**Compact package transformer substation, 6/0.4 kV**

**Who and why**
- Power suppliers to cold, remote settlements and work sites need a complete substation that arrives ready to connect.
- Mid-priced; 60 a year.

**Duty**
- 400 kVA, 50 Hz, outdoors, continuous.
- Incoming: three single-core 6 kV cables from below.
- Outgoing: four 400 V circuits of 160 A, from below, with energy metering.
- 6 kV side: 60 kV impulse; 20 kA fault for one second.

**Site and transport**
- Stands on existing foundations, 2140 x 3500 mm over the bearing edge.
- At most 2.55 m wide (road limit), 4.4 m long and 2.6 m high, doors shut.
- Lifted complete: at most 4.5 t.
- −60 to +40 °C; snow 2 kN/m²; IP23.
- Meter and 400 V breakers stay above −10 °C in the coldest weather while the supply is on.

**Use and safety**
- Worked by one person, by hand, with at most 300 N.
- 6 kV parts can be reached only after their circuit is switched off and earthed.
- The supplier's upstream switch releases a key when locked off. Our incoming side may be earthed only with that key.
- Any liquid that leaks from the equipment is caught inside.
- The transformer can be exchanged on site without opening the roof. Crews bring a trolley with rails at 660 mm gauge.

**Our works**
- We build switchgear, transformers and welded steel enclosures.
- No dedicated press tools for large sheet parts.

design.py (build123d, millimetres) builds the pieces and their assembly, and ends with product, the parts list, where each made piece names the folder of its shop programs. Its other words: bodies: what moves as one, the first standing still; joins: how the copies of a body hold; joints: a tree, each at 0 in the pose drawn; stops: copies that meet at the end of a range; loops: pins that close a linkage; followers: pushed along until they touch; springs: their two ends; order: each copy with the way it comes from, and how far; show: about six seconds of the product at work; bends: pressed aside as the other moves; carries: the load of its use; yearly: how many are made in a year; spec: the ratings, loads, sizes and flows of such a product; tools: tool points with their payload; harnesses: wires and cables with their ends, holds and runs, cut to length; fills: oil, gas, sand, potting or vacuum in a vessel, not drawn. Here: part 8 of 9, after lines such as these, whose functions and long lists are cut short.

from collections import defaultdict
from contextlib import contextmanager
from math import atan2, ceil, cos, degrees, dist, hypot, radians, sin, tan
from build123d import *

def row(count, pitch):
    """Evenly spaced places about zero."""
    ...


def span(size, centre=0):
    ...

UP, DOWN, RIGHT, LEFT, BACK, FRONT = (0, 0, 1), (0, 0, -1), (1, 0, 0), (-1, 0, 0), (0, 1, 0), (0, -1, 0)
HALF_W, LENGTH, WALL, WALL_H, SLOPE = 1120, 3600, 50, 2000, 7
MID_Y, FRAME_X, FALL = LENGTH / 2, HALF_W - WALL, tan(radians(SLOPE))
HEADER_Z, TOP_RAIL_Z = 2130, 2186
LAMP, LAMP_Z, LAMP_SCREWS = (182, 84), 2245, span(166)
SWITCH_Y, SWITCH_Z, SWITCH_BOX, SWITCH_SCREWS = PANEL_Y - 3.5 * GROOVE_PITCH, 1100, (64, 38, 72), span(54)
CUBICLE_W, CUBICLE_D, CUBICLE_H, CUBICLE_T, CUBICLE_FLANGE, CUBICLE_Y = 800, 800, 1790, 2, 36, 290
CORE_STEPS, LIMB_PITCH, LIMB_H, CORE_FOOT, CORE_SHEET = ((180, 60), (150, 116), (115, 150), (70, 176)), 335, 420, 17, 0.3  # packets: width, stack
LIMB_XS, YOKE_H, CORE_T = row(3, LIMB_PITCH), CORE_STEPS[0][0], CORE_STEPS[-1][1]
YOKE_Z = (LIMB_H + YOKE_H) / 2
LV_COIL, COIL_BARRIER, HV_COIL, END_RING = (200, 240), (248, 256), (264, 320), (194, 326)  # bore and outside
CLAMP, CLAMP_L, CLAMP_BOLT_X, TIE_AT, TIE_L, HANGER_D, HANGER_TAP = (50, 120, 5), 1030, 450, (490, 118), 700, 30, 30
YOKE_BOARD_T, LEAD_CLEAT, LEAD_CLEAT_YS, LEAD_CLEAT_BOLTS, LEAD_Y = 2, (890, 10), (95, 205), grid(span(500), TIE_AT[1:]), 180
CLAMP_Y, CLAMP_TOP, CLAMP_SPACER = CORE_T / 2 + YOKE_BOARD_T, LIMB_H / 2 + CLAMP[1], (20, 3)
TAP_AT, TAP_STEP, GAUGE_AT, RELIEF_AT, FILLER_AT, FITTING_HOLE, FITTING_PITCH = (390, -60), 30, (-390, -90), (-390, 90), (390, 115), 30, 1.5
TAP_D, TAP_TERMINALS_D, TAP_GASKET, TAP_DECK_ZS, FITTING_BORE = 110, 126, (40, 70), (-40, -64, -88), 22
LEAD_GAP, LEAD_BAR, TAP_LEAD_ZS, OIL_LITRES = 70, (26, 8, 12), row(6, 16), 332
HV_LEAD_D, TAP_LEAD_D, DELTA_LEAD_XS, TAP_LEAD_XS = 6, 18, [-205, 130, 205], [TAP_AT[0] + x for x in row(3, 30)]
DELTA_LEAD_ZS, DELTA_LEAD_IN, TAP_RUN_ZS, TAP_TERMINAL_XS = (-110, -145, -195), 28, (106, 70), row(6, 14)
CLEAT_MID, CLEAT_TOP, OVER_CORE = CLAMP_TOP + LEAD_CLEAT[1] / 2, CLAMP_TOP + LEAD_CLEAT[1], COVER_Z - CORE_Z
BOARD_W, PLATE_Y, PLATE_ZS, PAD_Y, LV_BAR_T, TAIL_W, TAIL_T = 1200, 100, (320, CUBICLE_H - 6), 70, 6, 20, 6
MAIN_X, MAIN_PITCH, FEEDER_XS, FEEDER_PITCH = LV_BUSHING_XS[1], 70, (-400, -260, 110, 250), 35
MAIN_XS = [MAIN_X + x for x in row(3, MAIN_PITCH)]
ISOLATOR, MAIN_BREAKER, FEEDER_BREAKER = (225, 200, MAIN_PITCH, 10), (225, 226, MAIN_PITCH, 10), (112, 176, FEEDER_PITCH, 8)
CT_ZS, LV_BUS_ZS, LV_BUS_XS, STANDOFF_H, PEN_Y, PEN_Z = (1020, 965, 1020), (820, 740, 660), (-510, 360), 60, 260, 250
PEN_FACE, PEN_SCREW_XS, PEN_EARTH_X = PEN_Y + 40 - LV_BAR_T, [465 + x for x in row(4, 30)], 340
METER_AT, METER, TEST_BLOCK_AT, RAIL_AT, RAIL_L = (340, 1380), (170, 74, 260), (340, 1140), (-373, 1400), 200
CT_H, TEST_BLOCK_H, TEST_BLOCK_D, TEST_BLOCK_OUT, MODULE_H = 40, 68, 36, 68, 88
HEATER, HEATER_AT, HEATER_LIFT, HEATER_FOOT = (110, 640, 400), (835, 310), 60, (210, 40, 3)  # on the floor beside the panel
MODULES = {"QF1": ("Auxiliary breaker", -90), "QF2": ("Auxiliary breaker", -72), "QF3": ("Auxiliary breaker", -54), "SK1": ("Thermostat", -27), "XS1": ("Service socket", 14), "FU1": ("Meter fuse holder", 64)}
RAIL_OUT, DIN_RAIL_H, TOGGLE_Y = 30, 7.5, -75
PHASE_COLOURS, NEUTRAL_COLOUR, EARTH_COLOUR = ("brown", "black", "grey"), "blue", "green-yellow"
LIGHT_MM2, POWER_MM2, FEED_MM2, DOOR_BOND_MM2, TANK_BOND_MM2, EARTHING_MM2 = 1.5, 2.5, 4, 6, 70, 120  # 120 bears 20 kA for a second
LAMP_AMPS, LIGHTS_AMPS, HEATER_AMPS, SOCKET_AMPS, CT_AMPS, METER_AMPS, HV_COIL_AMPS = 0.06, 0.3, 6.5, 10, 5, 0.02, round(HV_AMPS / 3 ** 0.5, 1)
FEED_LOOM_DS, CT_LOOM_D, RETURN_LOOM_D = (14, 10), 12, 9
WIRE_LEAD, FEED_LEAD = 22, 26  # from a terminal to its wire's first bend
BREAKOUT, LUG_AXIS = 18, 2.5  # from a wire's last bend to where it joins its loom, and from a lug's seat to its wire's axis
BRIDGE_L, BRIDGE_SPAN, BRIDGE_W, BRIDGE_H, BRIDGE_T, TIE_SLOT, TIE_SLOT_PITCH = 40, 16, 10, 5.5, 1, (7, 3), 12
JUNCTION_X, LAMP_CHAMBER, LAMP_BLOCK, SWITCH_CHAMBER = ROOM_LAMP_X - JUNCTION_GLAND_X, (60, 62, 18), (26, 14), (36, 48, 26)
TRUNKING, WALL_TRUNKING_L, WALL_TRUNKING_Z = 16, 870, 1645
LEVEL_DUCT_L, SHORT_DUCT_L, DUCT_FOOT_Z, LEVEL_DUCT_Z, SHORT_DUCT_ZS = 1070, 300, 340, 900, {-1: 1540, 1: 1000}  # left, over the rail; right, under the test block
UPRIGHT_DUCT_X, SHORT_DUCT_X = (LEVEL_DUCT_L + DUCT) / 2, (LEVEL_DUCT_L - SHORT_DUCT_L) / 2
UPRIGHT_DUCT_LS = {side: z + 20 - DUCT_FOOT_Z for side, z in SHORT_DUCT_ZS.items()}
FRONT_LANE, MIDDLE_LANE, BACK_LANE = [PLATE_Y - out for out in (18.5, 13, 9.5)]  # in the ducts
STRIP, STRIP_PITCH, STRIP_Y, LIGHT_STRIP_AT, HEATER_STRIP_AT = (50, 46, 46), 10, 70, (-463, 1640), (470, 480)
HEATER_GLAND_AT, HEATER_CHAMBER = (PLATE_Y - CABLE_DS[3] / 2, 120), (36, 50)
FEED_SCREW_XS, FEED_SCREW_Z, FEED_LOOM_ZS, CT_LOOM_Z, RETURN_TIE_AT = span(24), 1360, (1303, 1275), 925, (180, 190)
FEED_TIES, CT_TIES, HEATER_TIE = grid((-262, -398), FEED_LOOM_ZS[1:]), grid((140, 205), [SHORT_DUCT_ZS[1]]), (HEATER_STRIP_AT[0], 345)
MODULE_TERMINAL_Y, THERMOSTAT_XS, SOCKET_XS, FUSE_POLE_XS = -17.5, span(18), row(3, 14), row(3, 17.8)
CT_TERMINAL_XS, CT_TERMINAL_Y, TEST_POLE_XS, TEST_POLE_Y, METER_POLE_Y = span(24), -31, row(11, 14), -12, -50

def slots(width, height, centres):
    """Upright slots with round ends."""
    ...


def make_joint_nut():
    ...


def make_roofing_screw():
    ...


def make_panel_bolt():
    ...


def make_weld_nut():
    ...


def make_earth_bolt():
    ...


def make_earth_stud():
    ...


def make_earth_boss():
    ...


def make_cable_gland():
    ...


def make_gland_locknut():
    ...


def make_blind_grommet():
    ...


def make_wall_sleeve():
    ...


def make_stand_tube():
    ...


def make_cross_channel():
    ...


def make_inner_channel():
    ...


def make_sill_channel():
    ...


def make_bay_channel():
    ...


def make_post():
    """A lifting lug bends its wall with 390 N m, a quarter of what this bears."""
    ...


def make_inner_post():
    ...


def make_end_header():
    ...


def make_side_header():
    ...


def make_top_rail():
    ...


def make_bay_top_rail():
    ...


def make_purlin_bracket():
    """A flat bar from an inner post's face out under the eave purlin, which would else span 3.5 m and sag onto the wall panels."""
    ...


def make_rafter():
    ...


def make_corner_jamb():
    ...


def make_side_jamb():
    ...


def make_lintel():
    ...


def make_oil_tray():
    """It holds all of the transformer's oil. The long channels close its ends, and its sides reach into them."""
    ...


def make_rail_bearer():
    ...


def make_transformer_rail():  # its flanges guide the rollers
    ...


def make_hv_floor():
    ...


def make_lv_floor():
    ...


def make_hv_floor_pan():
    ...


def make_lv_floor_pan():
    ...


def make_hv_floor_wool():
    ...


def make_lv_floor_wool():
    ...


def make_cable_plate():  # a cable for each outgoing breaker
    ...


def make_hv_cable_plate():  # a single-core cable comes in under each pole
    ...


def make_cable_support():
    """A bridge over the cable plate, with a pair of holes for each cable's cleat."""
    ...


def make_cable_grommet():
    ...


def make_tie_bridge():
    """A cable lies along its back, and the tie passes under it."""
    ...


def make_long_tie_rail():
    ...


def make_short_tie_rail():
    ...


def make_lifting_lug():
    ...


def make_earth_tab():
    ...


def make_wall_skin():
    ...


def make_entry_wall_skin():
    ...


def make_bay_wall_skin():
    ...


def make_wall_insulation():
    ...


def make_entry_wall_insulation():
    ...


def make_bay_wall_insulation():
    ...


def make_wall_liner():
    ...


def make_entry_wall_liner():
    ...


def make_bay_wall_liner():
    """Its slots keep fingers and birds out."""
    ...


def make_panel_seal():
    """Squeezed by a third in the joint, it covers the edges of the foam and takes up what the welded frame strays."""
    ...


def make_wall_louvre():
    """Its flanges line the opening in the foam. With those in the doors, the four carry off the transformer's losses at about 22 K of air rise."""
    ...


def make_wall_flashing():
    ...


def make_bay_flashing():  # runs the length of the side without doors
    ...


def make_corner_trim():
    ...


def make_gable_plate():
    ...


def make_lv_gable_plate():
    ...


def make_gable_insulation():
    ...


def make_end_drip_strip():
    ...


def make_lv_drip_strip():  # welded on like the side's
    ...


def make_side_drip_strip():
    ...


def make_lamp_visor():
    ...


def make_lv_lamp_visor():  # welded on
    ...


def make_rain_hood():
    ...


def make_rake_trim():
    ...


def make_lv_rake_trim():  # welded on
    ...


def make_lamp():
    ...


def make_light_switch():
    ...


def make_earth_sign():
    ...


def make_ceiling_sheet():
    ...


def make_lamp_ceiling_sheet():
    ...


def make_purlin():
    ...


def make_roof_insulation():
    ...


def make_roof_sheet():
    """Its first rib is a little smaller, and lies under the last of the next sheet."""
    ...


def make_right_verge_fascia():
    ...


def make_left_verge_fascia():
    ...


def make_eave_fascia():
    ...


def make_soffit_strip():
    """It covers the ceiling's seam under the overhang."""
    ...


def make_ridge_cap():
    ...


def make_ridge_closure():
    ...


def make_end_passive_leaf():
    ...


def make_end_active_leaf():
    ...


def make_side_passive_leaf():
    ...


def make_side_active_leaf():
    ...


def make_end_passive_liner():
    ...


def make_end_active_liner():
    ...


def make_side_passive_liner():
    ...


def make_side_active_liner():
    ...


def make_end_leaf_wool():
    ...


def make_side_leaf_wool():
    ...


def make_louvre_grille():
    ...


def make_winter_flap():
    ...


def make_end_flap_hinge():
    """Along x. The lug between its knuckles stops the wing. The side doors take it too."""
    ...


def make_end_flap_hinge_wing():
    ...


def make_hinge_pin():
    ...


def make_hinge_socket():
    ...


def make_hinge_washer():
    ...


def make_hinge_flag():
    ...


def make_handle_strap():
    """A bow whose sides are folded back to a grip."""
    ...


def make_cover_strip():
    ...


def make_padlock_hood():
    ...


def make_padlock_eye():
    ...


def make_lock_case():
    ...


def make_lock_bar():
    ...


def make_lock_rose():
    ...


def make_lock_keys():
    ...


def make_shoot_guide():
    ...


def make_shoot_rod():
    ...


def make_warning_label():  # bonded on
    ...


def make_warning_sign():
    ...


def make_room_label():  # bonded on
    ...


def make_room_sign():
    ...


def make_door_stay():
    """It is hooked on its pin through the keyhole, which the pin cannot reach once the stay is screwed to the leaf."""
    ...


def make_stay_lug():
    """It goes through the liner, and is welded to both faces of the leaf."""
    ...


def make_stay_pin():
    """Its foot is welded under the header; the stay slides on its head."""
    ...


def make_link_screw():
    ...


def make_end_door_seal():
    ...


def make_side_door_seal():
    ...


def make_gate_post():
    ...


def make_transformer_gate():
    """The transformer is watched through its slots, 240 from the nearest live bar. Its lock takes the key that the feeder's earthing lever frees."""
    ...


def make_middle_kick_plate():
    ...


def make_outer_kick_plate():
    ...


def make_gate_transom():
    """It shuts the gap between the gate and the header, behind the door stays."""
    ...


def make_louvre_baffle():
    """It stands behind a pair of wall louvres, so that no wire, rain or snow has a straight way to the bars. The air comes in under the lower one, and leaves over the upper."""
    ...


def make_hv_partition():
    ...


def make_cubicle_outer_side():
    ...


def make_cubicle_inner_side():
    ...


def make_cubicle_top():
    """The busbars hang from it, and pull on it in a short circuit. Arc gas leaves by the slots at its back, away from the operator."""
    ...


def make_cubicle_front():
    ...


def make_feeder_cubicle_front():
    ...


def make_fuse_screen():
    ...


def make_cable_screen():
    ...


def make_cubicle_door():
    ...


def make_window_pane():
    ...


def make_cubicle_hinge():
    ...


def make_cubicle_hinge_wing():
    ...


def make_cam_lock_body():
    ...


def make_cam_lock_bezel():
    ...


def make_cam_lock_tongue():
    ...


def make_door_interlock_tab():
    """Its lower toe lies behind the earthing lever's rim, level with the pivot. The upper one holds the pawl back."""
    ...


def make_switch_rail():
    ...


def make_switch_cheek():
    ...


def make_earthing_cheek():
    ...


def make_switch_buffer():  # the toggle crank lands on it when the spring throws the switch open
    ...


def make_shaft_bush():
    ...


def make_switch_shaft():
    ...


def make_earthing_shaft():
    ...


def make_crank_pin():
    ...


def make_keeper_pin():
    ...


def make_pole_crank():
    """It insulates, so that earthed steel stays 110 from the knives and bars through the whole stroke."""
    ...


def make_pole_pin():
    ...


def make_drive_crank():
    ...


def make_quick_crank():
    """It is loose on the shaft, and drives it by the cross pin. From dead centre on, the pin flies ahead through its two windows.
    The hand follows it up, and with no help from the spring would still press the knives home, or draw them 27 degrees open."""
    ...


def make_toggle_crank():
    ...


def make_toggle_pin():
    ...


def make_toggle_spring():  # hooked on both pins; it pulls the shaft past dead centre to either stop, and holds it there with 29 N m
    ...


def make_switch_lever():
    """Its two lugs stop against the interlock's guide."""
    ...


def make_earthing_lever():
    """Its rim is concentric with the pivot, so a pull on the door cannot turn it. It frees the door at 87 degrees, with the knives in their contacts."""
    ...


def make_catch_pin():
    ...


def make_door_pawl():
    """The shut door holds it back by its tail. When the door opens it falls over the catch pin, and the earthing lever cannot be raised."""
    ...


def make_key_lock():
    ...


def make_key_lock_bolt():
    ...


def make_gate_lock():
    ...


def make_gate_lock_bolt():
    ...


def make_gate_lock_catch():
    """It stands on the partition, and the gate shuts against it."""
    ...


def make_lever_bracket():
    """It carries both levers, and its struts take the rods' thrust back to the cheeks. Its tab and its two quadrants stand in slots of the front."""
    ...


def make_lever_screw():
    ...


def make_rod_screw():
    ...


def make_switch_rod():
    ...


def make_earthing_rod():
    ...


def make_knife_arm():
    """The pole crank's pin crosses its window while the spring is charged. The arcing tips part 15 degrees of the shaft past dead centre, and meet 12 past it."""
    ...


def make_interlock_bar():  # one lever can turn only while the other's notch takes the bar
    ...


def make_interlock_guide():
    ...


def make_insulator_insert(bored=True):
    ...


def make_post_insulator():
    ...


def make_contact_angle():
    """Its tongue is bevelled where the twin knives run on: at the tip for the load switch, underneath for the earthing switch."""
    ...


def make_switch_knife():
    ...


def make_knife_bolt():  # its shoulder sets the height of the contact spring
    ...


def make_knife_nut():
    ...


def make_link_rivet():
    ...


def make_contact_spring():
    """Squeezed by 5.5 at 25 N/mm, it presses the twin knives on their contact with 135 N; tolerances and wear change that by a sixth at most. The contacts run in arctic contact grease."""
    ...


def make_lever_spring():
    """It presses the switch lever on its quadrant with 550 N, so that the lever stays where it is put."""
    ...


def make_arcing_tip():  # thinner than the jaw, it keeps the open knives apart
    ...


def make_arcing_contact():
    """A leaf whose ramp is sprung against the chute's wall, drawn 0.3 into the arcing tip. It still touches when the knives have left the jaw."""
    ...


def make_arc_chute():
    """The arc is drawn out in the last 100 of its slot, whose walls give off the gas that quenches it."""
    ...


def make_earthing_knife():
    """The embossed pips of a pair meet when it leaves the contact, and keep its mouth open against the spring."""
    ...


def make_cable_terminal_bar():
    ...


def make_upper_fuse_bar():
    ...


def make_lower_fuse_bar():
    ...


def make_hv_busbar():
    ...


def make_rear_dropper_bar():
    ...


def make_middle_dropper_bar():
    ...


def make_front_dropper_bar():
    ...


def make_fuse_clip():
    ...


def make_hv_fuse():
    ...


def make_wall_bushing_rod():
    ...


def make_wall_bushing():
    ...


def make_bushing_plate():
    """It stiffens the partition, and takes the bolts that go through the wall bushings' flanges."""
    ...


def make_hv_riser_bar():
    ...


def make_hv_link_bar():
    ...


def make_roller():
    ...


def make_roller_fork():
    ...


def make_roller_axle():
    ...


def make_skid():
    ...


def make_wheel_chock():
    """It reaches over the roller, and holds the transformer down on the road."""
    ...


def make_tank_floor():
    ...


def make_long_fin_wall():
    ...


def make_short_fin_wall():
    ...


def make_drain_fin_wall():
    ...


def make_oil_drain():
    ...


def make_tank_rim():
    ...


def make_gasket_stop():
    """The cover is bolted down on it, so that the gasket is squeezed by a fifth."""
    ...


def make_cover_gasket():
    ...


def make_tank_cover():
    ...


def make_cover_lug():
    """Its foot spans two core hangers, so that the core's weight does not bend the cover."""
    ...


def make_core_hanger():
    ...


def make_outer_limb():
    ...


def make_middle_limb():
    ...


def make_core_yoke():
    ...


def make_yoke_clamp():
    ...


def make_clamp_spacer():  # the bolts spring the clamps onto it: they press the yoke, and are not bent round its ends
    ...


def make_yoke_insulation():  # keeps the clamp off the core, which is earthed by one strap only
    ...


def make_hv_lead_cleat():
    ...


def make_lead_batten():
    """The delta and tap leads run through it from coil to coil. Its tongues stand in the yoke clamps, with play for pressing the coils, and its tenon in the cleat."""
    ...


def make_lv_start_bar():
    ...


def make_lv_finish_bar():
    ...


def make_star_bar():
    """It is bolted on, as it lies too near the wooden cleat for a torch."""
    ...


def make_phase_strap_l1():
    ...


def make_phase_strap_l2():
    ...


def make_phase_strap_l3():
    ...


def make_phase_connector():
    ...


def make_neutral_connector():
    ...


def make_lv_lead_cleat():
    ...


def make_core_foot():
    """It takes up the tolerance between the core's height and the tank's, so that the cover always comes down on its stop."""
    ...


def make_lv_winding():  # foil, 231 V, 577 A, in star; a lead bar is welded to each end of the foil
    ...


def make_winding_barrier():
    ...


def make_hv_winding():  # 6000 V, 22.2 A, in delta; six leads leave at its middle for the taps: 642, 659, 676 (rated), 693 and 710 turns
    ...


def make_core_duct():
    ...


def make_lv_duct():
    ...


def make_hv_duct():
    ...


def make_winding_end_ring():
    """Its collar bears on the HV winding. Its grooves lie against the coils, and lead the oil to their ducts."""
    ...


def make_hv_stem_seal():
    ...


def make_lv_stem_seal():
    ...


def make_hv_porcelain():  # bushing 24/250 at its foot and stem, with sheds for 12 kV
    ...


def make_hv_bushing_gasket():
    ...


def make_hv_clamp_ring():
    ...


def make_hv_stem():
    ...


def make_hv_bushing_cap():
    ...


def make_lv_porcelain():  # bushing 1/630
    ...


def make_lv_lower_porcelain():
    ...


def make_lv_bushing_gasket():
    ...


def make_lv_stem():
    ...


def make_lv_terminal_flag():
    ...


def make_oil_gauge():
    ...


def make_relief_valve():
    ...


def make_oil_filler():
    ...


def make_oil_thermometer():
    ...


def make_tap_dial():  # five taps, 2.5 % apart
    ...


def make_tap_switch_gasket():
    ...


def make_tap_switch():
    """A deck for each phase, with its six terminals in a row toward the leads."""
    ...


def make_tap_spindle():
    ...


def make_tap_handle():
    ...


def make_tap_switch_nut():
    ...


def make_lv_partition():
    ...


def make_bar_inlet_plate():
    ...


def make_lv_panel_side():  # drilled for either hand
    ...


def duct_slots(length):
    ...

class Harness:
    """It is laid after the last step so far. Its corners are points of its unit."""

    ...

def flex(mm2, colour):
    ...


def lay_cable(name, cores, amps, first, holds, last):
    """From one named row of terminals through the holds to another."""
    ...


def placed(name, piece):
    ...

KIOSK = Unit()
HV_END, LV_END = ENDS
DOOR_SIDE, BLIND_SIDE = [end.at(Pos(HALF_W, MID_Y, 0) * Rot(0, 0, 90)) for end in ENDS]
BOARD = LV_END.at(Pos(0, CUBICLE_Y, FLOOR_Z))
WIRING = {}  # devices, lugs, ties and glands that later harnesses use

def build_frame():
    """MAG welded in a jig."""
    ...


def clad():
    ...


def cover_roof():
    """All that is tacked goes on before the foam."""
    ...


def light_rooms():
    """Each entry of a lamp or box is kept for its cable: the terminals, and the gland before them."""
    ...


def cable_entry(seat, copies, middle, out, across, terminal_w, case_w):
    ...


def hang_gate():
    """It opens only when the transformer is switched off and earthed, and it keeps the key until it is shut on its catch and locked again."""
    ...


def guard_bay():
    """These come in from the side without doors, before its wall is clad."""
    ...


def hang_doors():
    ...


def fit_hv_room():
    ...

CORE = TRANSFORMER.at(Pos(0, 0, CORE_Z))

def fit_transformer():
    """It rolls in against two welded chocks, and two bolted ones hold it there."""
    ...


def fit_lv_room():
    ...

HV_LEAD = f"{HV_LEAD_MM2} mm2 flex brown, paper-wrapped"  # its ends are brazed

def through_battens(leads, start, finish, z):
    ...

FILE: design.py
def wire_taps():
    """Six leads from each HV winding to its deck of the tap switch, tied into a bundle with cotton tape. Only the two that the switch bridges carry current."""
    leads = Harness("Tap leads", CORE)
    for k, (x, to, deck_z) in enumerate(zip(LIMB_XS, TAP_LEAD_XS, [OVER_CORE + TAP_DECK_ZS[deck] for deck in (0, 2, 1)])):
        phase, deck_y = "ABC"[k], TAP_AT[1] - TAP_TERMINALS_D / 2
        coil = leads.end("coil " + phase, CORE.poles(WIRING["HV winding", x], (x, -HV_COIL[1] / 2 - 8, 0), (3, -1, 0), UP, TAP_LEAD_ZS[1] - TAP_LEAD_ZS[0], "weld"))
        deck = leads.end("deck " + phase, CORE.poles(WIRING["Tap switch"], (TAP_AT[0], deck_y, deck_z), FRONT, RIGHT, TAP_TERMINAL_XS[1] - TAP_TERMINAL_XS[0], "solder"))
        if k < len(TAP_RUN_ZS):
            z = TAP_RUN_ZS[k]
            loose, taped = [(x + 70, -LEAD_Y, 0), (x + 120, -LEAD_Y, z)], [*through_battens(leads, x, to, z), (to, -LEAD_Y, z)]
        else:
            loose, taped = [(to, -LEAD_Y, 0)], [leads.hold((to, -LEAD_Y, TAP_RUN_ZS[-1]), UP)]
        cleat = leads.hold((to, -LEAD_Y, CLEAT_MID), UP, by=WIRING["HV lead cleat"])
        leads.dress(coil, (x + 36, -LEAD_Y, 0), *loose, taped[0])
        leads.dress(*taped, cleat, cover="white tape")
        leads.dress(cleat, (to, -LEAD_Y, deck_z), deck)
        for pin in range(1, len(TAP_LEAD_ZS) + 1):
            leads.wire(f"tap {phase}{pin + 1}", coil, deck, HV_LEAD, HV_COIL_AMPS, pin)


def earth_core():
    """At one point only: from a strip between the upper yoke's sheets to its clamp."""
    lead, x, z = Harness("core bond", CORE), -LIMB_PITCH - 50, YOKE_Z + YOKE_H / 2
    foot = (-CLAMP_BOLT_X - 8, CLAMP_Y + 15)
    core = lead.end("core", CORE.end(WIRING["Core yoke"], "solder", (x, 0, z), UP))
    clamp = lead.end("clamp", CORE.end(WIRING["Yoke clamp", 1, 1], "weld", (*foot, CLAMP_TOP), UP))
    lead.dress(core, (x, 0, z + 25), (*foot, z + 25), clamp)
    lead.wire("PE", core, clamp, HV_LEAD)


MODULE_Y, TEST_Y = PLATE_Y - RAIL_OUT - DIN_RAIL_H + MODULE_TERMINAL_Y, PLATE_Y - TEST_BLOCK_OUT + TEST_POLE_Y
TEST_POLES = [net for k in "123" for net in (f"TA{k} S1", f"U{k}", f"TA{k} S2")] + ["N", "PE"]
RETURNS = [("N", "N", NEUTRAL_COLOUR), ("PE", "PE", EARTH_COLOUR)]  # cores: net, terminal, colour


class Loom(Harness):
    """Single wires on the LV panel. It keeps each terminal's place, and whether its wire leaves upward or downward."""

    def __init__(self, name):
        super().__init__(name, BOARD)
        self.places = {}

    def ferrule(self, tag, pole, at, level):
        self.places[f"{tag} {pole}"] = *at, level
        return self.end(f"{tag} {pole}", BOARD.end(WIRING[tag], "ferrule", at, (0, 0, level)))

    def ring(self, name, copies, d, x, face, z):
        self.places[name] = x, face - LUG_AXIS, z, -1
        return self.end(name, BOARD.lug(copies, d, (x, face, z), DOWN))

    def on_module(self, tag, pole, level, x=0):
        return self.ferrule(tag, pole, (RAIL_AT[0] + MODULES[tag][1] + x, MODULE_Y, RAIL_AT[1] + level * MODULE_H / 2), level)

    def on_strip(self, tag, at, level):
        return [self.ferrule(tag, pole, (at[0] - x, STRIP_Y, at[1] + level * STRIP[2] / 2), level) for pole, x in zip(("L", "N", "PE"), row(3, STRIP_PITCH))]

    def on_test_block(self, net, level):
        return self.ferrule("XT", net, (TEST_BLOCK_AT[0] + TEST_POLE_XS[TEST_POLES.index(net)], TEST_Y, TEST_BLOCK_AT[1] + level * TEST_BLOCK_H / 2), level)

    def leave(self, end, y, z, slots=None, lead=WIRE_LEAD):
        """The corners from a terminal to a level run at y and z, by the nearest of a duct's slots."""
        x, from_y, from_z, level = self.places[end]
        to = min(slots, key=lambda slot: abs(slot - x)) if slots else x
        return [(x, from_y, from_z + level * lead), (to, y, z - level * lead)] * (y != from_y) + [(to, y, z)]

    def gather(self, ends, y, z, toward, slots=None, tie=None, lead=WIRE_LEAD):
        """Their wires turn into a level run, and meet at that tie, or at a breakout just past the last."""
        ways = [self.leave(end, y, z, slots, lead) for end in ends]
        breakout = tie or self.hold((toward * (max(toward * way[-1][0] for way in ways) + BREAKOUT), y, z), RIGHT)
        for end, way in zip(ends, ways):
            self.dress(end, *way, breakout)
        return breakout


def short_duct_slots(side):
    return [side * SHORT_DUCT_X + x for x in duct_slots(SHORT_DUCT_L)]


def lead_to_bar(loom, side, last, names):
    """Down an upright duct, under the mounting plate, along the panel's side, and up to the screws of the earth and neutral bar."""
    x, wall_x, y, z = side * UPRIGHT_DUCT_X, side * (BOARD_W / 2 - CUBICLE_T - BRIDGE_H - RETURN_LOOM_D / 2), PEN_FACE - LUG_AXIS, RETURN_TIE_AT[1]
    lugs = [loom.ring("bar " + name, WIRING["Earth and neutral bar"], 6, side * at, PEN_FACE, PEN_Z) for name, at in zip(names, PEN_SCREW_XS)]
    foot = loom.hold((x, MIDDLE_LANE, DUCT_FOOT_Z + BREAKOUT), UP)
    loom.dress(last, foot, duct=WIRING["duct", x])
    loom.dress(foot, (x, MIDDLE_LANE, PLATE_ZS[0] - 20), (wall_x, MIDDLE_LANE, z), loom.held(WIRING["return tie", side]), (wall_x, y, z),
               loom.gather(lugs[2:], y, z, side), loom.gather(lugs[:2], y, z, side), cover="ties")
    return lugs


def wire_panel():
    """All that lies behind a breaker or fuse: from the tops of the devices on the rail through the ducts to the strips, the test block and the earth and neutral bar."""
    loom, y, (high, low), (left, right) = Loom("Panel wiring"), MIDDLE_LANE, SHORT_DUCT_ZS.values(), span(2 * UPRIGHT_DUCT_X)
    lights, heating, outlet = [loom.on_module(tag, 2, 1) for tag in ("QF1", "QF2", "QF3")]
    thermostat = [loom.on_module("SK1", pole, 1, x) for pole, x in zip((1, 2), THERMOSTAT_XS)]
    socket = [loom.on_module("XS1", pole, 1, x) for pole, x in zip(("L", "N", "PE"), SOCKET_XS)]
    fuses = [loom.on_module("FU1", pole, 1, x) for pole, x in zip((2, 4, 6), FUSE_POLE_XS)]
    light_strip, heater_strip = loom.on_strip("X1", LIGHT_STRIP_AT, -1), loom.on_strip("X2", HEATER_STRIP_AT, 1)
    test_block = [loom.on_test_block(net, -1) for net in ("U1", "U2", "U3", "N", "PE")]

    for start, finish, rise in ((heating, thermostat[0], 18), (outlet, socket[0], 38)):  # two jumpers, which lean forward of the other wires
        there, back = [[(x, MODULE_Y, z + rise), (x, MODULE_Y - 18, z + rise + 18)] for x, _, z, _ in (loom.places[start], loom.places[finish])]
        loom.dress(start, *there, *back[::-1], finish)
    across = loom.leave(light_strip[0], FRONT_LANE, high, short_duct_slots(-1))
    loom.dress(lights, *loom.leave(lights, FRONT_LANE, high, across[-1][:1])[:2], *across[1::-1], light_strip[0])

    upper = [loom.gather(ends, BACK_LANE, high, -1, short_duct_slots(-1)) for ends in (fuses, socket[1:], thermostat[1:], light_strip[1:])]
    lower = [loom.gather(ends, FRONT_LANE, low, 1, short_duct_slots(1)) for ends in (test_block[:2], test_block[2:])]
    left_fork, right_fork = [loom.hold((x, y, LEVEL_DUCT_Z + up), along) for x, up, along in ((left, 40, UP), (right - 40, 0, RIGHT))]
    loom.dress(*upper, duct=WIRING["duct", -SHORT_DUCT_X])
    loom.dress(upper[-1], (left, BACK_LANE, high), left_fork, duct=WIRING["duct", left])
    loom.dress(left_fork, (left, y, LEVEL_DUCT_Z), right_fork, duct=WIRING["duct", 0])
    loom.dress(right_fork, (right, y, LEVEL_DUCT_Z), (right, FRONT_LANE, low), lower[1])
    loom.dress(*lower, duct=WIRING["duct", SHORT_DUCT_X])

    slots = [z for along in duct_slots(UPRIGHT_DUCT_LS[1]) if (z := DUCT_FOOT_Z + UPRIGHT_DUCT_LS[1] / 2 + along) > HEATER_STRIP_AT[1] + STRIP[2]]
    above, below = [loom.hold((right, y, z), UP) for z in (slots[2] + BREAKOUT, slots[0] - BREAKOUT)]
    for end, z, breakout in zip(heater_strip, slots, (above, below, below)):
        loom.dress(end, (loom.places[end][0], STRIP_Y, z), (right - 48, STRIP_Y, z), (right - 22, y, z), (right, y, z), breakout)
    loom.dress(right_fork, (right, y, LEVEL_DUCT_Z), above, below, duct=WIRING["duct", right])
    lugs = lead_to_bar(loom, -1, left_fork, ("lights N", "lights PE", "socket N", "socket PE")) + lead_to_bar(loom, 1, below, ("heater N", "heater PE", "meter N", "meter PE"))

    brown, black, grey = PHASE_COLOURS
    loom.wire("lights L", lights, light_strip[0], flex(LIGHT_MM2, grey), LIGHTS_AMPS)
    loom.wire("heating L", heating, thermostat[0], flex(LIGHT_MM2, black), HEATER_AMPS)
    loom.wire("heater L", thermostat[1], heater_strip[0], flex(LIGHT_MM2, black), HEATER_AMPS)
    loom.wire("socket L", outlet, socket[0], flex(POWER_MM2, brown), SOCKET_AMPS)
    for k, colour in enumerate(PHASE_COLOURS):
        loom.wire(f"U{k + 1}", fuses[k], test_block[k], flex(LIGHT_MM2, colour), METER_AMPS)
    circuits = (light_strip, LIGHT_MM2, LIGHTS_AMPS), (socket, POWER_MM2, SOCKET_AMPS), (heater_strip, LIGHT_MM2, HEATER_AMPS), (test_block, LIGHT_MM2, METER_AMPS)
    for (ends, mm2, amps), neutral, earth in zip(circuits, lugs[::2], lugs[1::2]):
        loom.wire("N", ends[-2], neutral, flex(mm2, NEUTRAL_COLOUR), amps)
        loom.wire("PE", ends[-1], earth, flex(POWER_MM2, EARTH_COLOUR))


def wire_feeds():
    """Only the HV fuses lie ahead of these six: they are double-insulated and short, stand off the bars, and keep out of the ducts."""
    loom, ys, (high, low) = Loom("Auxiliary feeds"), [PLATE_Y - d / 2 for d in FEED_LOOM_DS], FEED_LOOM_ZS
    breakers = [loom.on_module(tag, 1, -1) for tag in ("QF3", "QF2", "QF1")]
    fuses = [loom.on_module("FU1", pole, -1, x) for pole, x in zip((1, 3, 5), FUSE_POLE_XS)]
    breakouts = [loom.hold((x + FEED_SCREW_XS[0] - BREAKOUT, MODULE_Y, high), RIGHT) for x in MAIN_XS]
    for k, amps in enumerate((SOCKET_AMPS, HEATER_AMPS, LIGHTS_AMPS)):
        for beside, use, end, load in zip(FEED_SCREW_XS, ("auxiliary", "meter"), (breakers[k], fuses[k]), (amps, METER_AMPS)):
            lug = loom.ring(f"L{k + 1} {use}", WIRING["Breaker link bar"][k:], 6, MAIN_XS[k] + beside, PAD_Y - LV_BAR_T, FEED_SCREW_Z)
            x, lug_y, z, _ = loom.places[lug]
            loom.dress(lug, (x, lug_y, z - 24), (x, MODULE_Y, high), breakouts[k])
            loom.wire(f"L{k + 1}", lug, end, flex(FEED_MM2, PHASE_COLOURS[k]) + ", double-insulated", load)
    ties = [loom.gather(ends, y, z, 1, tie=loom.hold((x, y, z), RIGHT, tie=WIRING["Mounting plate"]), lead=FEED_LEAD) for ends, y, (x, z) in zip((fuses, breakers), ys, FEED_TIES)]
    clear = MAIN_X - MAIN_BREAKER[0] / 2 - FEED_LOOM_DS[0]
    loom.dress(*breakouts[::-1], (clear, MODULE_Y, high), (FEED_TIES[0][0] + 26, ys[0], low), *ties, cover="ties")


def wire_current_transformers():
    """Six unbroken wires, in front of the bars and on to the test block, where they can be shorted."""
    loom, face, z = Loom("Current circuits"), PAD_Y - LV_BAR_T / 2 + CT_TERMINAL_Y, SHORT_DUCT_ZS[1]
    near, far, out, back = [], [], face - LUG_AXIS, PLATE_Y - CT_LOOM_D / 2
    for k, colour in enumerate(PHASE_COLOURS):
        nets = [f"TA{k + 1} S{pole}" for pole in (1, 2)]
        lugs = [loom.ring(net, WIRING["TA", k], 4, MAIN_XS[k] + x, face, CT_ZS[k]) for net, x in zip(nets, CT_TERMINAL_XS)]
        poles = [loom.on_test_block(net, -1) for net in nets]
        near.append(loom.gather(lugs, out, CT_LOOM_Z, 1))
        far.append(loom.gather(poles, BACK_LANE, z, -1, short_duct_slots(1)))
        for net, lug, pole in zip(nets, lugs, poles):
            loom.wire(net, lug, pole, flex(POWER_MM2, colour), CT_AMPS)
    ties = [loom.hold((x, back, z), RIGHT, tie=WIRING["Mounting plate"]) for x, _ in CT_TIES]
    loom.dress(*near, (MAIN_XS[-1] + 60, out, CT_LOOM_Z), (CT_TIES[0][0] - 30, back, z), *ties, far[0], cover="ties")
    loom.dress(*far, duct=WIRING["duct", SHORT_DUCT_X])


def wire_meter():
    """Ten tails side by side, each in sight from the test block to its terminal."""
    loom, foot = Loom("Meter tails"), METER_AT[1] - METER[2] / 2
    for k, (net, x) in enumerate(zip(TEST_POLES[:-1], TEST_POLE_XS)):
        pole, terminal = loom.on_test_block(net, 1), loom.ferrule("P1", k + 1, (METER_AT[0] + x, PLATE_Y + METER_POLE_Y, foot), -1)
        mm2, amps = (POWER_MM2, CT_AMPS) if net.startswith("TA") else (LIGHT_MM2, METER_AMPS)
        loom.dress(pole, *loom.leave(pole, PLATE_Y + METER_POLE_Y, foot)[:2], terminal)
        loom.wire(net, pole, terminal, flex(mm2, (*PHASE_COLOURS, NEUTRAL_COLOUR)[k // 3]), amps)


def strip_outlet(tag, at, level):
    """The side of a terminal strip that takes a cable from the room."""
    return tag, BOARD.poles(WIRING[tag], (at[0], STRIP_Y, at[1] + level * STRIP[2] / 2), (0, 0, level), LEFT, STRIP_PITCH)


def wire_heater():
    terminals, gland = cable_entry(BOARD, WIRING["Heater"], (HEATER_AT[0], *HEATER_GLAND_AT), LEFT, BACK, HEATER[0] - 2 * HEATER_CHAMBER[0], HEATER[0])
    tie = BOARD.hold((HEATER_TIE[0], HEATER_GLAND_AT[0], HEATER_TIE[1]), UP, tie=WIRING["Mounting plate"])
    lay_cable("Heater cable", [("heater L", "L", "brown"), *RETURNS], HEATER_AMPS, strip_outlet("X2", HEATER_STRIP_AT, -1), [tie, WIRING["heater gland"], gland], ("EK1", terminals))


LIGHTS_LIVE, LIGHTS_SWITCHED = ("lights L", "L", "brown"), ("lights switched", "SL", "black")
LAMP_CORES = [("lights switched", "SL", "brown"), *RETURNS]


def wire_ceiling():
    """Laid while the walls are still open. Four cores run from box to box: the live to the switch, and the switched live back."""
    terminals, gland = WIRING["box side", LV_END, -1]
    holds = [WIRING["lighting gland"], *WIRING["supply ties"], gland]
    lay_cable("Lighting supply", [LIGHTS_LIVE, *RETURNS], LIGHTS_AMPS, strip_outlet("X1", LIGHT_STRIP_AT, 1), holds, ("XD1", terminals))
    for end, side, room, box, lamp in ((LV_END, 1, "LV", "XD1", "EL1"), (HV_END, -1, "HV", "XD2", "EL3")):
        (first, leaves), (last, enters), (in_bay, in_room) = WIRING["lamp", DOOR_SIDE, side], WIRING["box side", end, 1], WIRING["trunk ties", end]
        holds = [leaves, *in_bay, WIRING["partition gland", end], *in_room, enters]
        lay_cable(room + " room lighting trunk", [LIGHTS_LIVE, LIGHTS_SWITCHED, *RETURNS], LIGHTS_AMPS, ("EL2", first), holds, (box, last))
        (first, leaves), (last, enters) = WIRING["box end", end, -1], WIRING["lamp", end, 1]
        lay_cable(room + " room lamp cable", LAMP_CORES, 2 * LAMP_AMPS, (box, first), [leaves, enters], (lamp, last))


def wire_gable_lamps():
    """Each comes with its cable, which was drawn through the gable's sleeve on the bench, and is looped from its room's lamp."""
    for end, room, gable_lamp, lamp in ((LV_END, "LV", "EL4", "EL1"), (HV_END, "HV", "EL5", "EL3")):
        first, (last, enters) = end.end(WIRING["gable lamp", end], "lead", (0, 0, LAMP_Z), BACK), WIRING["lamp", end, -1]
        holds = [end.hold((0, WALL - 10, LAMP_Z), BACK, by=WIRING["gable sleeve", end]), *WIRING["gable ties", end], enters]
        lay_cable(room + " gable lamp cable", LAMP_CORES, LAMP_AMPS, (gable_lamp, first), holds, (lamp, last))


def wire_light_switch():
    """Down the wall in trunking, and in a bow through the sleeve into the back of the switch."""
    lead, x, (foot, top) = Harness("Light switch cable"), FRAME_X - TRUNKING / 2 - 1, span(WALL_TRUNKING_L + 30, WALL_TRUNKING_Z)
    terminals, gland = WIRING["box end", HV_END, 1]
    box, switch = lead.end("XD2", terminals), lead.end("SA1", KIOSK.poles(WIRING["Light switch"], (HALF_W + SWITCH_CHAMBER[2], SWITCH_Y, SWITCH_Z), LEFT, BACK))
    tie, sleeve = lead.held(WIRING["switch tie"]), lead.hold((FRAME_X + 10, SWITCH_Y, SWITCH_Z), RIGHT, by=WIRING["switch sleeve"])
    corners = [(WIRING["switch tie"]["at"][0], TOP_RAIL_Z - 40), (x, top), (x, foot), (x - 40, SWITCH_Z + 56), (x - 40, SWITCH_Z)]
    lead.hang(box, lead.held(gland), tie)
    lead.dress(tie, *[(u, SWITCH_Y, z) for u, z in corners], sleeve, duct=WIRING["Wall trunking"])
    lead.hang(sleeve, switch)
    lead.cable(box, switch, [LIGHTS_LIVE, LIGHTS_SWITCHED], LIGHTS_AMPS)


build_frame()
light_rooms()
fit_hv_room()
fit_lv_room()
fit_transformer()
hang_gate()
hang_doors()
guard_bay()
wire_ceiling()
clad()
cover_roof()
wire_gable_lamps()
wire_light_switch()

if __name__ == "__main__":
    assembly = Compound(children=[
        *placed("Joint nut", make_joint_nut()),  # Joint nut
        *placed("Roofing screw", make_roofing_screw()),  # Roofing screw
        *placed("Panel bolt", make_panel_bolt()),  # Panel bolt
        *placed("Weld nut", make_weld_nut()),  # Weld nut
        *placed("Earth bolt", make_earth_bolt()),  # Earth bolt
        *placed("Earth stud", make_earth_stud()),  # Earth stud
        *placed("Earth boss", make_earth_boss()),  # Earth boss
        *placed("Cable gland", make_cable_gland()),  # Cable gland
        *placed("Gland locknut", make_gland_locknut()),  # Gland locknut
        *placed("Blind grommet", make_blind_grommet()),  # Blind grommet
        *placed("Tie bridge", make_tie_bridge()),  # Tie bridge
        *placed("Long tie rail", make_long_tie_rail()),  # Long tie rail
        *placed("Short tie rail", make_short_tie_rail()),  # Short tie rail
        *placed("Wall sleeve", make_wall_sleeve()),  # Wall sleeve
        *placed("Stand tube", make_stand_tube()),  # Stand tube
        *placed("Cross channel", make_cross_channel()),  # Cross channel
        *placed("Inner channel", make_inner_channel()),  # Inner channel
        *placed("Sill channel", make_sill_channel()),  # Sill channel
        *placed("Bay channel", make_bay_channel()),  # Bay channel
        *placed("Post", make_post()),  # Post
        *placed("Inner post", make_inner_post()),  # Inner post
        *placed("End header", make_end_header()),  # End header
        *placed("Side header", make_side_header()),  # Side header
        *placed("Top rail", make_top_rail()),  # Top rail
        *placed("Bay top rail", make_bay_top_rail()),  # Bay top rail
        *placed("Purlin bracket", make_purlin_bracket()),  # Purlin bracket
        *placed("Rafter", make_rafter()),  # Rafter
        *placed("Corner jamb", make_corner_jamb()),  # Corner jamb
        *placed("Side jamb", make_side_jamb()),  # Side jamb
        *placed("Lintel", make_lintel()),  # Lintel
        *placed("Oil tray", make_oil_tray()),  # Oil tray
        *placed("Rail bearer", make_rail_bearer()),  # Rail bearer
        *placed("Transformer rail", make_transformer_rail()),  # Transformer rail
        *placed("HV floor", make_hv_floor()),  # HV floor
        *placed("LV floor", make_lv_floor()),  # LV floor
        *placed("HV floor pan", make_hv_floor_pan()),  # HV floor pan
        *placed("LV floor pan", make_lv_floor_pan()),  # LV floor pan
        *placed("HV floor wool", make_hv_floor_wool()),  # HV floor wool
        *placed("LV floor wool", make_lv_floor_wool()),  # LV floor wool
        *placed("Cable plate", make_cable_plate()),  # Cable plate
        *placed("HV cable plate", make_hv_cable_plate()),  # HV cable plate
        *placed("Cable support", make_cable_support()),  # Cable support
        *placed("Cable grommet", make_cable_grommet()),  # Cable grommet
        *placed("Lifting lug", make_lifting_lug()),  # Lifting lug
        *placed("Earth tab", make_earth_tab()),  # Earth tab
        *placed("Wall skin", make_wall_skin()),  # Wall skin
        *placed("Entry wall skin", make_entry_wall_skin()),  # Entry wall skin
        *placed("Bay wall skin", make_bay_wall_skin()),  # Bay wall skin
        *placed("Wall insulation", make_wall_insulation()),  # Wall insulation
        *placed("Entry wall insulation", make_entry_wall_insulation()),  # Entry wall insulation
        *placed("Bay wall insulation", make_bay_wall_insulation()),  # Bay wall insulation
        *placed("Wall liner", make_wall_liner()),  # Wall liner
        *placed("Entry wall liner", make_entry_wall_liner()),  # Entry wall liner
        *placed("Bay wall liner", make_bay_wall_liner()),  # Bay wall liner
        *placed("Panel seal", make_panel_seal()),  # Panel seal
        *placed("Wall louvre", make_wall_louvre()),  # Wall louvre
        *placed("Wall flashing", make_wall_flashing()),  # Wall flashing
        *placed("Bay flashing", make_bay_flashing()),  # Bay flashing
        *placed("Corner trim", make_corner_trim()),  # Corner trim
        *placed("Gable plate", make_gable_plate()),  # Gable plate
        *placed("LV gable plate", make_lv_gable_plate()),  # LV gable plate
        *placed("Gable insulation", make_gable_insulation()),  # Gable insulation
        *placed("End drip strip", make_end_drip_strip()),  # End drip strip
        *placed("LV drip strip", make_lv_drip_strip()),  # LV drip strip
        *placed("Side drip strip", make_side_drip_strip()),  # Side drip strip
        *placed("Lamp visor", make_lamp_visor()),  # Lamp visor
        *placed("LV lamp visor", make_lv_lamp_visor()),  # LV lamp visor
        *placed("Rain hood", make_rain_hood()),  # Rain hood
        *placed("Rake trim", make_rake_trim()),  # Rake trim
        *placed("LV rake trim", make_lv_rake_trim()),  # LV rake trim
        *placed("Lamp", make_lamp()),  # Lamp
        *placed("Light switch", make_light_switch()),  # Light switch
        *placed("Earth sign", make_earth_sign()),  # Earth sign
        *placed("Ceiling sheet", make_ceiling_sheet()),  # Ceiling sheet
        *placed("Lamp ceiling sheet", make_lamp_ceiling_sheet()),  # Lamp ceiling sheet
        *placed("Purlin", make_purlin()),  # Purlin
        *placed("Roof insulation", make_roof_insulation()),  # Roof insulation
        *placed("Roof sheet", make_roof_sheet()),  # Roof sheet
        *placed("Right verge fascia", make_right_verge_fascia()),  # Right verge fascia
        *placed("Left verge fascia", make_left_verge_fascia()),  # Left verge fascia
        *placed("Eave fascia", make_eave_fascia()),  # Eave fascia
        *placed("Soffit strip", make_soffit_strip()),  # Soffit strip
        *placed("Ridge cap", make_ridge_cap()),  # Ridge cap
        *placed("Ridge closure", make_ridge_closure()),  # Ridge closure
        *placed("End passive leaf", make_end_passive_leaf()),  # End passive leaf
        *placed("End active leaf", make_end_active_leaf()),  # End active leaf
        *placed("Side passive leaf", make_side_passive_leaf()),  # Side passive leaf
        *placed("Side active leaf", make_side_active_leaf()),  # Side active leaf
        *placed("End passive liner", make_end_passive_liner()),  # End passive liner
        *placed("End active liner", make_end_active_liner()),  # End active liner
        *placed("Side passive liner", make_side_passive_liner()),  # Side passive liner
        *placed("Side active liner", make_side_active_liner()),  # Side active liner
        *placed("End leaf wool", make_end_leaf_wool()),  # End leaf wool

        *placed("Side leaf wool", make_side_leaf_wool()),  # Side leaf wool
        *placed("Louvre grille", make_louvre_grille()),  # Louvre grille
        *placed("Winter flap", make_winter_flap()),  # Winter flap
        *placed("End flap hinge", make_end_flap_hinge()),  # End flap hinge
        *placed("End flap hinge wing", make_end_flap_hinge_wing()),  # End flap hinge wing
        *placed("Hinge pin", make_hinge_pin()),  # Hinge pin
        *placed("Hinge socket", make_hinge_socket()),  # Hinge socket
        *placed("Hinge washer", make_hinge_washer()),  # Hinge washer
        *placed("Hinge flag", make_hinge_flag()),  # Hinge flag
        *placed("Handle strap", make_handle_strap()),  # Handle strap
        *placed("Cover strip", make_cover_strip()),  # Cover strip
        *placed("Padlock hood", make_padlock_hood()),  # Padlock hood
        *placed("Padlock eye", make_padlock_eye()),  # Padlock eye
        *placed("Lock case", make_lock_case()),  # Lock case
        *placed("Lock bar", make_lock_bar()),  # Lock bar
        *placed("Lock rose", make_lock_rose()),  # Lock rose
        *placed("Lock keys", make_lock_keys()),  # Lock keys
        *placed("Shoot guide", make_shoot_guide()),  # Shoot guide
        *placed("Shoot rod", make_shoot_rod()),  # Shoot rod
        *placed("Warning sign", make_warning_sign()),  # Warning sign
        *placed("Room sign", make_room_sign()),  # Room sign
        *placed("Warning label", make_warning_label()),  # Warning label
        *placed("Room label", make_room_label()),  # Room label
        *placed("Door stay", make_door_stay()),  # Door stay
        *placed("Stay lug", make_stay_lug()),  # Stay lug
        *placed("Stay pin", make_stay_pin()),  # Stay pin
        *placed("Link screw", make_link_screw()),  # Link screw
        *placed("End door seal", make_end_door_seal()),  # End door seal
        *placed("Side door seal", make_side_door_seal()),  # Side door seal
        *placed("Gate post", make_gate_post()),  # Gate post
        *placed("Transformer gate", make_transformer_gate()),  # Transformer gate
        *placed("Middle kick plate", make_middle_kick_plate()),  # Middle kick plate
        *placed("Outer kick plate", make_outer_kick_plate()),  # Outer kick plate
        *placed("Gate transom", make_gate_transom()),  # Gate transom
        *placed("Louvre baffle", make_louvre_baffle()),  # Louvre baffle
        *placed("HV partition", make_hv_partition()),  # HV partition
        *placed("Cubicle outer side", make_cubicle_outer_side()),  # Cubicle outer side
        *placed("Cubicle inner side", make_cubicle_inner_side()),  # Cubicle inner side
        *placed("Cubicle top", make_cubicle_top()),  # Cubicle top
        *placed("Cubicle front", make_cubicle_front()),  # Cubicle front
        *placed("Feeder cubicle front", make_feeder_cubicle_front()),  # Feeder cubicle front
        *placed("Fuse screen", make_fuse_screen()),  # Fuse screen
        *placed("Cable screen", make_cable_screen()),  # Cable screen
        *placed("Cubicle door", make_cubicle_door()),  # Cubicle door
        *placed("Window pane", make_window_pane()),  # Window pane
        *placed("Cubicle hinge", make_cubicle_hinge()),  # Cubicle hinge
        *placed("Cubicle hinge wing", make_cubicle_hinge_wing()),  # Cubicle hinge wing
        *placed("Cam lock body", make_cam_lock_body()),  # Cam lock body
        *placed("Cam lock bezel", make_cam_lock_bezel()),  # Cam lock bezel
        *placed("Cam lock tongue", make_cam_lock_tongue()),  # Cam lock tongue
        *placed("Door interlock tab", make_door_interlock_tab()),  # Door interlock tab
        *placed("Switch rail", make_switch_rail()),  # Switch rail
        *placed("Switch cheek", make_switch_cheek()),  # Switch cheek
        *placed("Earthing cheek", make_earthing_cheek()),  # Earthing cheek
        *placed("Switch buffer", make_switch_buffer()),  # Switch buffer
        *placed("Shaft bush", make_shaft_bush()),  # Shaft bush
        *placed("Switch shaft", make_switch_shaft()),  # Switch shaft
        *placed("Earthing shaft", make_earthing_shaft()),  # Earthing shaft
        *placed("Crank pin", make_crank_pin()),  # Crank pin
        *placed("Keeper pin", make_keeper_pin()),  # Keeper pin
        *placed("Pole crank", make_pole_crank()),  # Pole crank
        *placed("Pole pin", make_pole_pin()),  # Pole pin
        *placed("Drive crank", make_drive_crank()),  # Drive crank
        *placed("Quick crank", make_quick_crank()),  # Quick crank
        *placed("Toggle crank", make_toggle_crank()),  # Toggle crank
        *placed("Toggle pin", make_toggle_pin()),  # Toggle pin
        *placed("Toggle spring", make_toggle_spring()),  # Toggle spring
        *placed("Switch lever", make_switch_lever()),  # Switch lever
        *placed("Earthing lever", make_earthing_lever()),  # Earthing lever
        *placed("Catch pin", make_catch_pin()),  # Catch pin
        *placed("Door pawl", make_door_pawl()),  # Door pawl
        *placed("Key lock", make_key_lock()),  # Key lock
        *placed("Key lock bolt", make_key_lock_bolt()),  # Key lock bolt
        *placed("Gate lock", make_gate_lock()),  # Gate lock
        *placed("Gate lock bolt", make_gate_lock_bolt()),  # Gate lock bolt
        *placed("Gate lock catch", make_gate_lock_catch()),  # Gate lock catch
        *placed("Lever bracket", make_lever_bracket()),  # Lever bracket
        *placed("Lever screw", make_lever_screw()),  # Lever screw
        *placed("Rod screw", make_rod_screw()),  # Rod screw
        *placed("Switch rod", make_switch_rod()),  # Switch rod
        *placed("Earthing rod", make_earthing_rod()),  # Earthing rod
        *placed("Knife arm", make_knife_arm()),  # Knife arm
        *placed("Interlock bar", make_interlock_bar()),  # Interlock bar
        *placed("Interlock guide", make_interlock_guide()),  # Interlock guide
        *placed("Insulator insert", make_insulator_insert()),  # Insulator insert
        *placed("Post insulator", make_post_insulator()),  # Post insulator
        *placed("Contact angle", make_contact_angle()),  # Contact angle
        *placed("Switch knife", make_switch_knife()),  # Switch knife
        *placed("Knife bolt", make_knife_bolt()),  # Knife bolt
        *placed("Knife nut", make_knife_nut()),  # Knife nut
        *placed("Link rivet", make_link_rivet()),  # Link rivet
        *placed("Contact spring", make_contact_spring()),  # Contact spring
        *placed("Lever spring", make_lever_spring()),  # Lever spring
        *placed("Arcing tip", make_arcing_tip()),  # Arcing tip
        *placed("Arcing contact", make_arcing_contact()),  # Arcing contact
        *placed("Arc chute", make_arc_chute()),  # Arc chute
        *placed("Earthing knife", make_earthing_knife()),  # Earthing knife
        *placed("Cable terminal bar", make_cable_terminal_bar()),  # Cable terminal bar
        *placed("Upper fuse bar", make_upper_fuse_bar()),  # Upper fuse bar
        *placed("Lower fuse bar", make_lower_fuse_bar()),  # Lower fuse bar
        *placed("HV busbar", make_hv_busbar()),  # HV busbar
        *placed("Rear dropper bar", make_rear_dropper_bar()),  # Rear dropper bar
        *placed("Middle dropper bar", make_middle_dropper_bar()),  # Middle dropper bar
        *placed("Front dropper bar", make_front_dropper_bar()),  # Front dropper bar
        *placed("Fuse clip", make_fuse_clip()),  # Fuse clip
        *placed("HV fuse", make_hv_fuse()),  # HV fuse
        *placed("Wall bushing rod", make_wall_bushing_rod()),  # Wall bushing rod
        *placed("Wall bushing", make_wall_bushing()),  # Wall bushing
        *placed("Bushing plate", make_bushing_plate()),  # Bushing plate
        *placed("HV riser bar", make_hv_riser_bar()),  # HV riser bar
        *placed("HV link bar", make_hv_link_bar()),  # HV link bar
        *placed("Roller", make_roller()),  # Roller
        *placed("Roller fork", make_roller_fork()),  # Roller fork
        *placed("Roller axle", make_roller_axle()),  # Roller axle
        *placed("Skid", make_skid()),  # Skid
        *placed("Wheel chock", make_wheel_chock()),  # Wheel chock
        *placed("Tank floor", make_tank_floor()),  # Tank floor
        *placed("Long fin wall", make_long_fin_wall()),  # Long fin wall
        *placed("Short fin wall", make_short_fin_wall()),  # Short fin wall
        *placed("Drain fin wall", make_drain_fin_wall()),  # Drain fin wall
        *placed("Oil drain", make_oil_drain()),  # Oil drain
        *placed("Tank rim", make_tank_rim()),  # Tank rim
        *placed("Gasket stop", make_gasket_stop()),  # Gasket stop
        *placed("Cover gasket", make_cover_gasket()),  # Cover gasket
        *placed("Tank cover", make_tank_cover()),  # Tank cover
        *placed("Cover lug", make_cover_lug()),  # Cover lug
        *placed("Core hanger", make_core_hanger()),  # Core hanger
        *placed("Outer limb", make_outer_limb()),  # Outer limb
        *placed("Middle limb", make_middle_limb()),  # Middle limb
        *placed("Core yoke", make_core_yoke()),  # Core yoke
        *placed("Yoke clamp", make_yoke_clamp()),  # Yoke clamp
        *placed("Clamp spacer", make_clamp_spacer()),  # Clamp spacer
        *placed("Yoke insulation", make_yoke_insulation()),  # Yoke insulation
        *placed("HV lead cleat", make_hv_lead_cleat()),  # HV lead cleat
        *placed("LV lead cleat", make_lv_lead_cleat()),  # LV lead cleat
        *placed("Lead batten", make_lead_batten()),  # Lead batten
        *placed("LV start bar", make_lv_start_bar()),  # LV start bar
        *placed("LV finish bar", make_lv_finish_bar()),  # LV finish bar
        *placed("Star bar", make_star_bar()),  # Star bar
        *placed("Phase strap L1", make_phase_strap_l1()),  # Phase strap L1
        *placed("Phase strap L2", make_phase_strap_l2()),  # Phase strap L2
        *placed("Phase strap L3", make_phase_strap_l3()),  # Phase strap L3
        *placed("Phase connector", make_phase_connector()),  # Phase connector
        *placed("Neutral connector", make_neutral_connector()),  # Neutral connector
        *placed("Core foot", make_core_foot()),  # Core foot
        *placed("LV winding", make_lv_winding()),  # LV winding
        *placed("Winding barrier", make_winding_barrier()),  # Winding barrier
        *placed("HV winding", make_hv_winding()),  # HV winding
        *placed("Core duct", make_core_duct()),  # Core duct
        *placed("LV duct", make_lv_duct()),  # LV duct
        *placed("HV duct", make_hv_duct()),  # HV duct
        *placed("Winding end ring", make_winding_end_ring()),  # Winding end ring
        *placed("HV stem seal", make_hv_stem_seal()),  # HV stem seal
        *placed("LV stem seal", make_lv_stem_seal()),  # LV stem seal
        *placed("HV porcelain", make_hv_porcelain()),  # HV porcelain
        *placed("HV bushing gasket", make_hv_bushing_gasket()),  # HV bushing gasket
        *placed("HV clamp ring", make_hv_clamp_ring()),  # HV clamp ring
        *placed("HV stem", make_hv_stem()),  # HV stem
        *placed("HV bushing cap", make_hv_bushing_cap()),  # HV bushing cap
        *placed("LV porcelain", make_lv_porcelain()),  # LV porcelain
        *placed("LV lower porcelain", make_lv_lower_porcelain()),  # LV lower porcelain
        *placed("LV bushing gasket", make_lv_bushing_gasket()),  # LV bushing gasket
        *placed("LV stem", make_lv_stem()),  # LV stem
        *placed("LV terminal flag", make_lv_terminal_flag()),  # LV terminal flag
        *placed("Oil gauge", make_oil_gauge()),  # Oil gauge
        *placed("Relief valve", make_relief_valve()),  # Relief valve
        *placed("Oil filler", make_oil_filler()),  # Oil filler
        *placed("Oil thermometer", make_oil_thermometer()),  # Oil thermometer
        *placed("Tap dial", make_tap_dial()),  # Tap dial
        *placed("Tap switch gasket", make_tap_switch_gasket()),  # Tap switch gasket
        *placed("Tap switch", make_tap_switch()),  # Tap switch
        *placed("Tap spindle", make_tap_spindle()),  # Tap spindle
        *placed("Tap handle", make_tap_handle()),  # Tap handle
        *placed("Tap switch nut", make_tap_switch_nut()),  # Tap switch nut
        *placed("LV partition", make_lv_partition()),  # LV partition
        *placed("Bar inlet plate", make_bar_inlet_plate()),  # Bar inlet plate
        *placed("LV panel side", make_lv_panel_side()),  # LV panel side
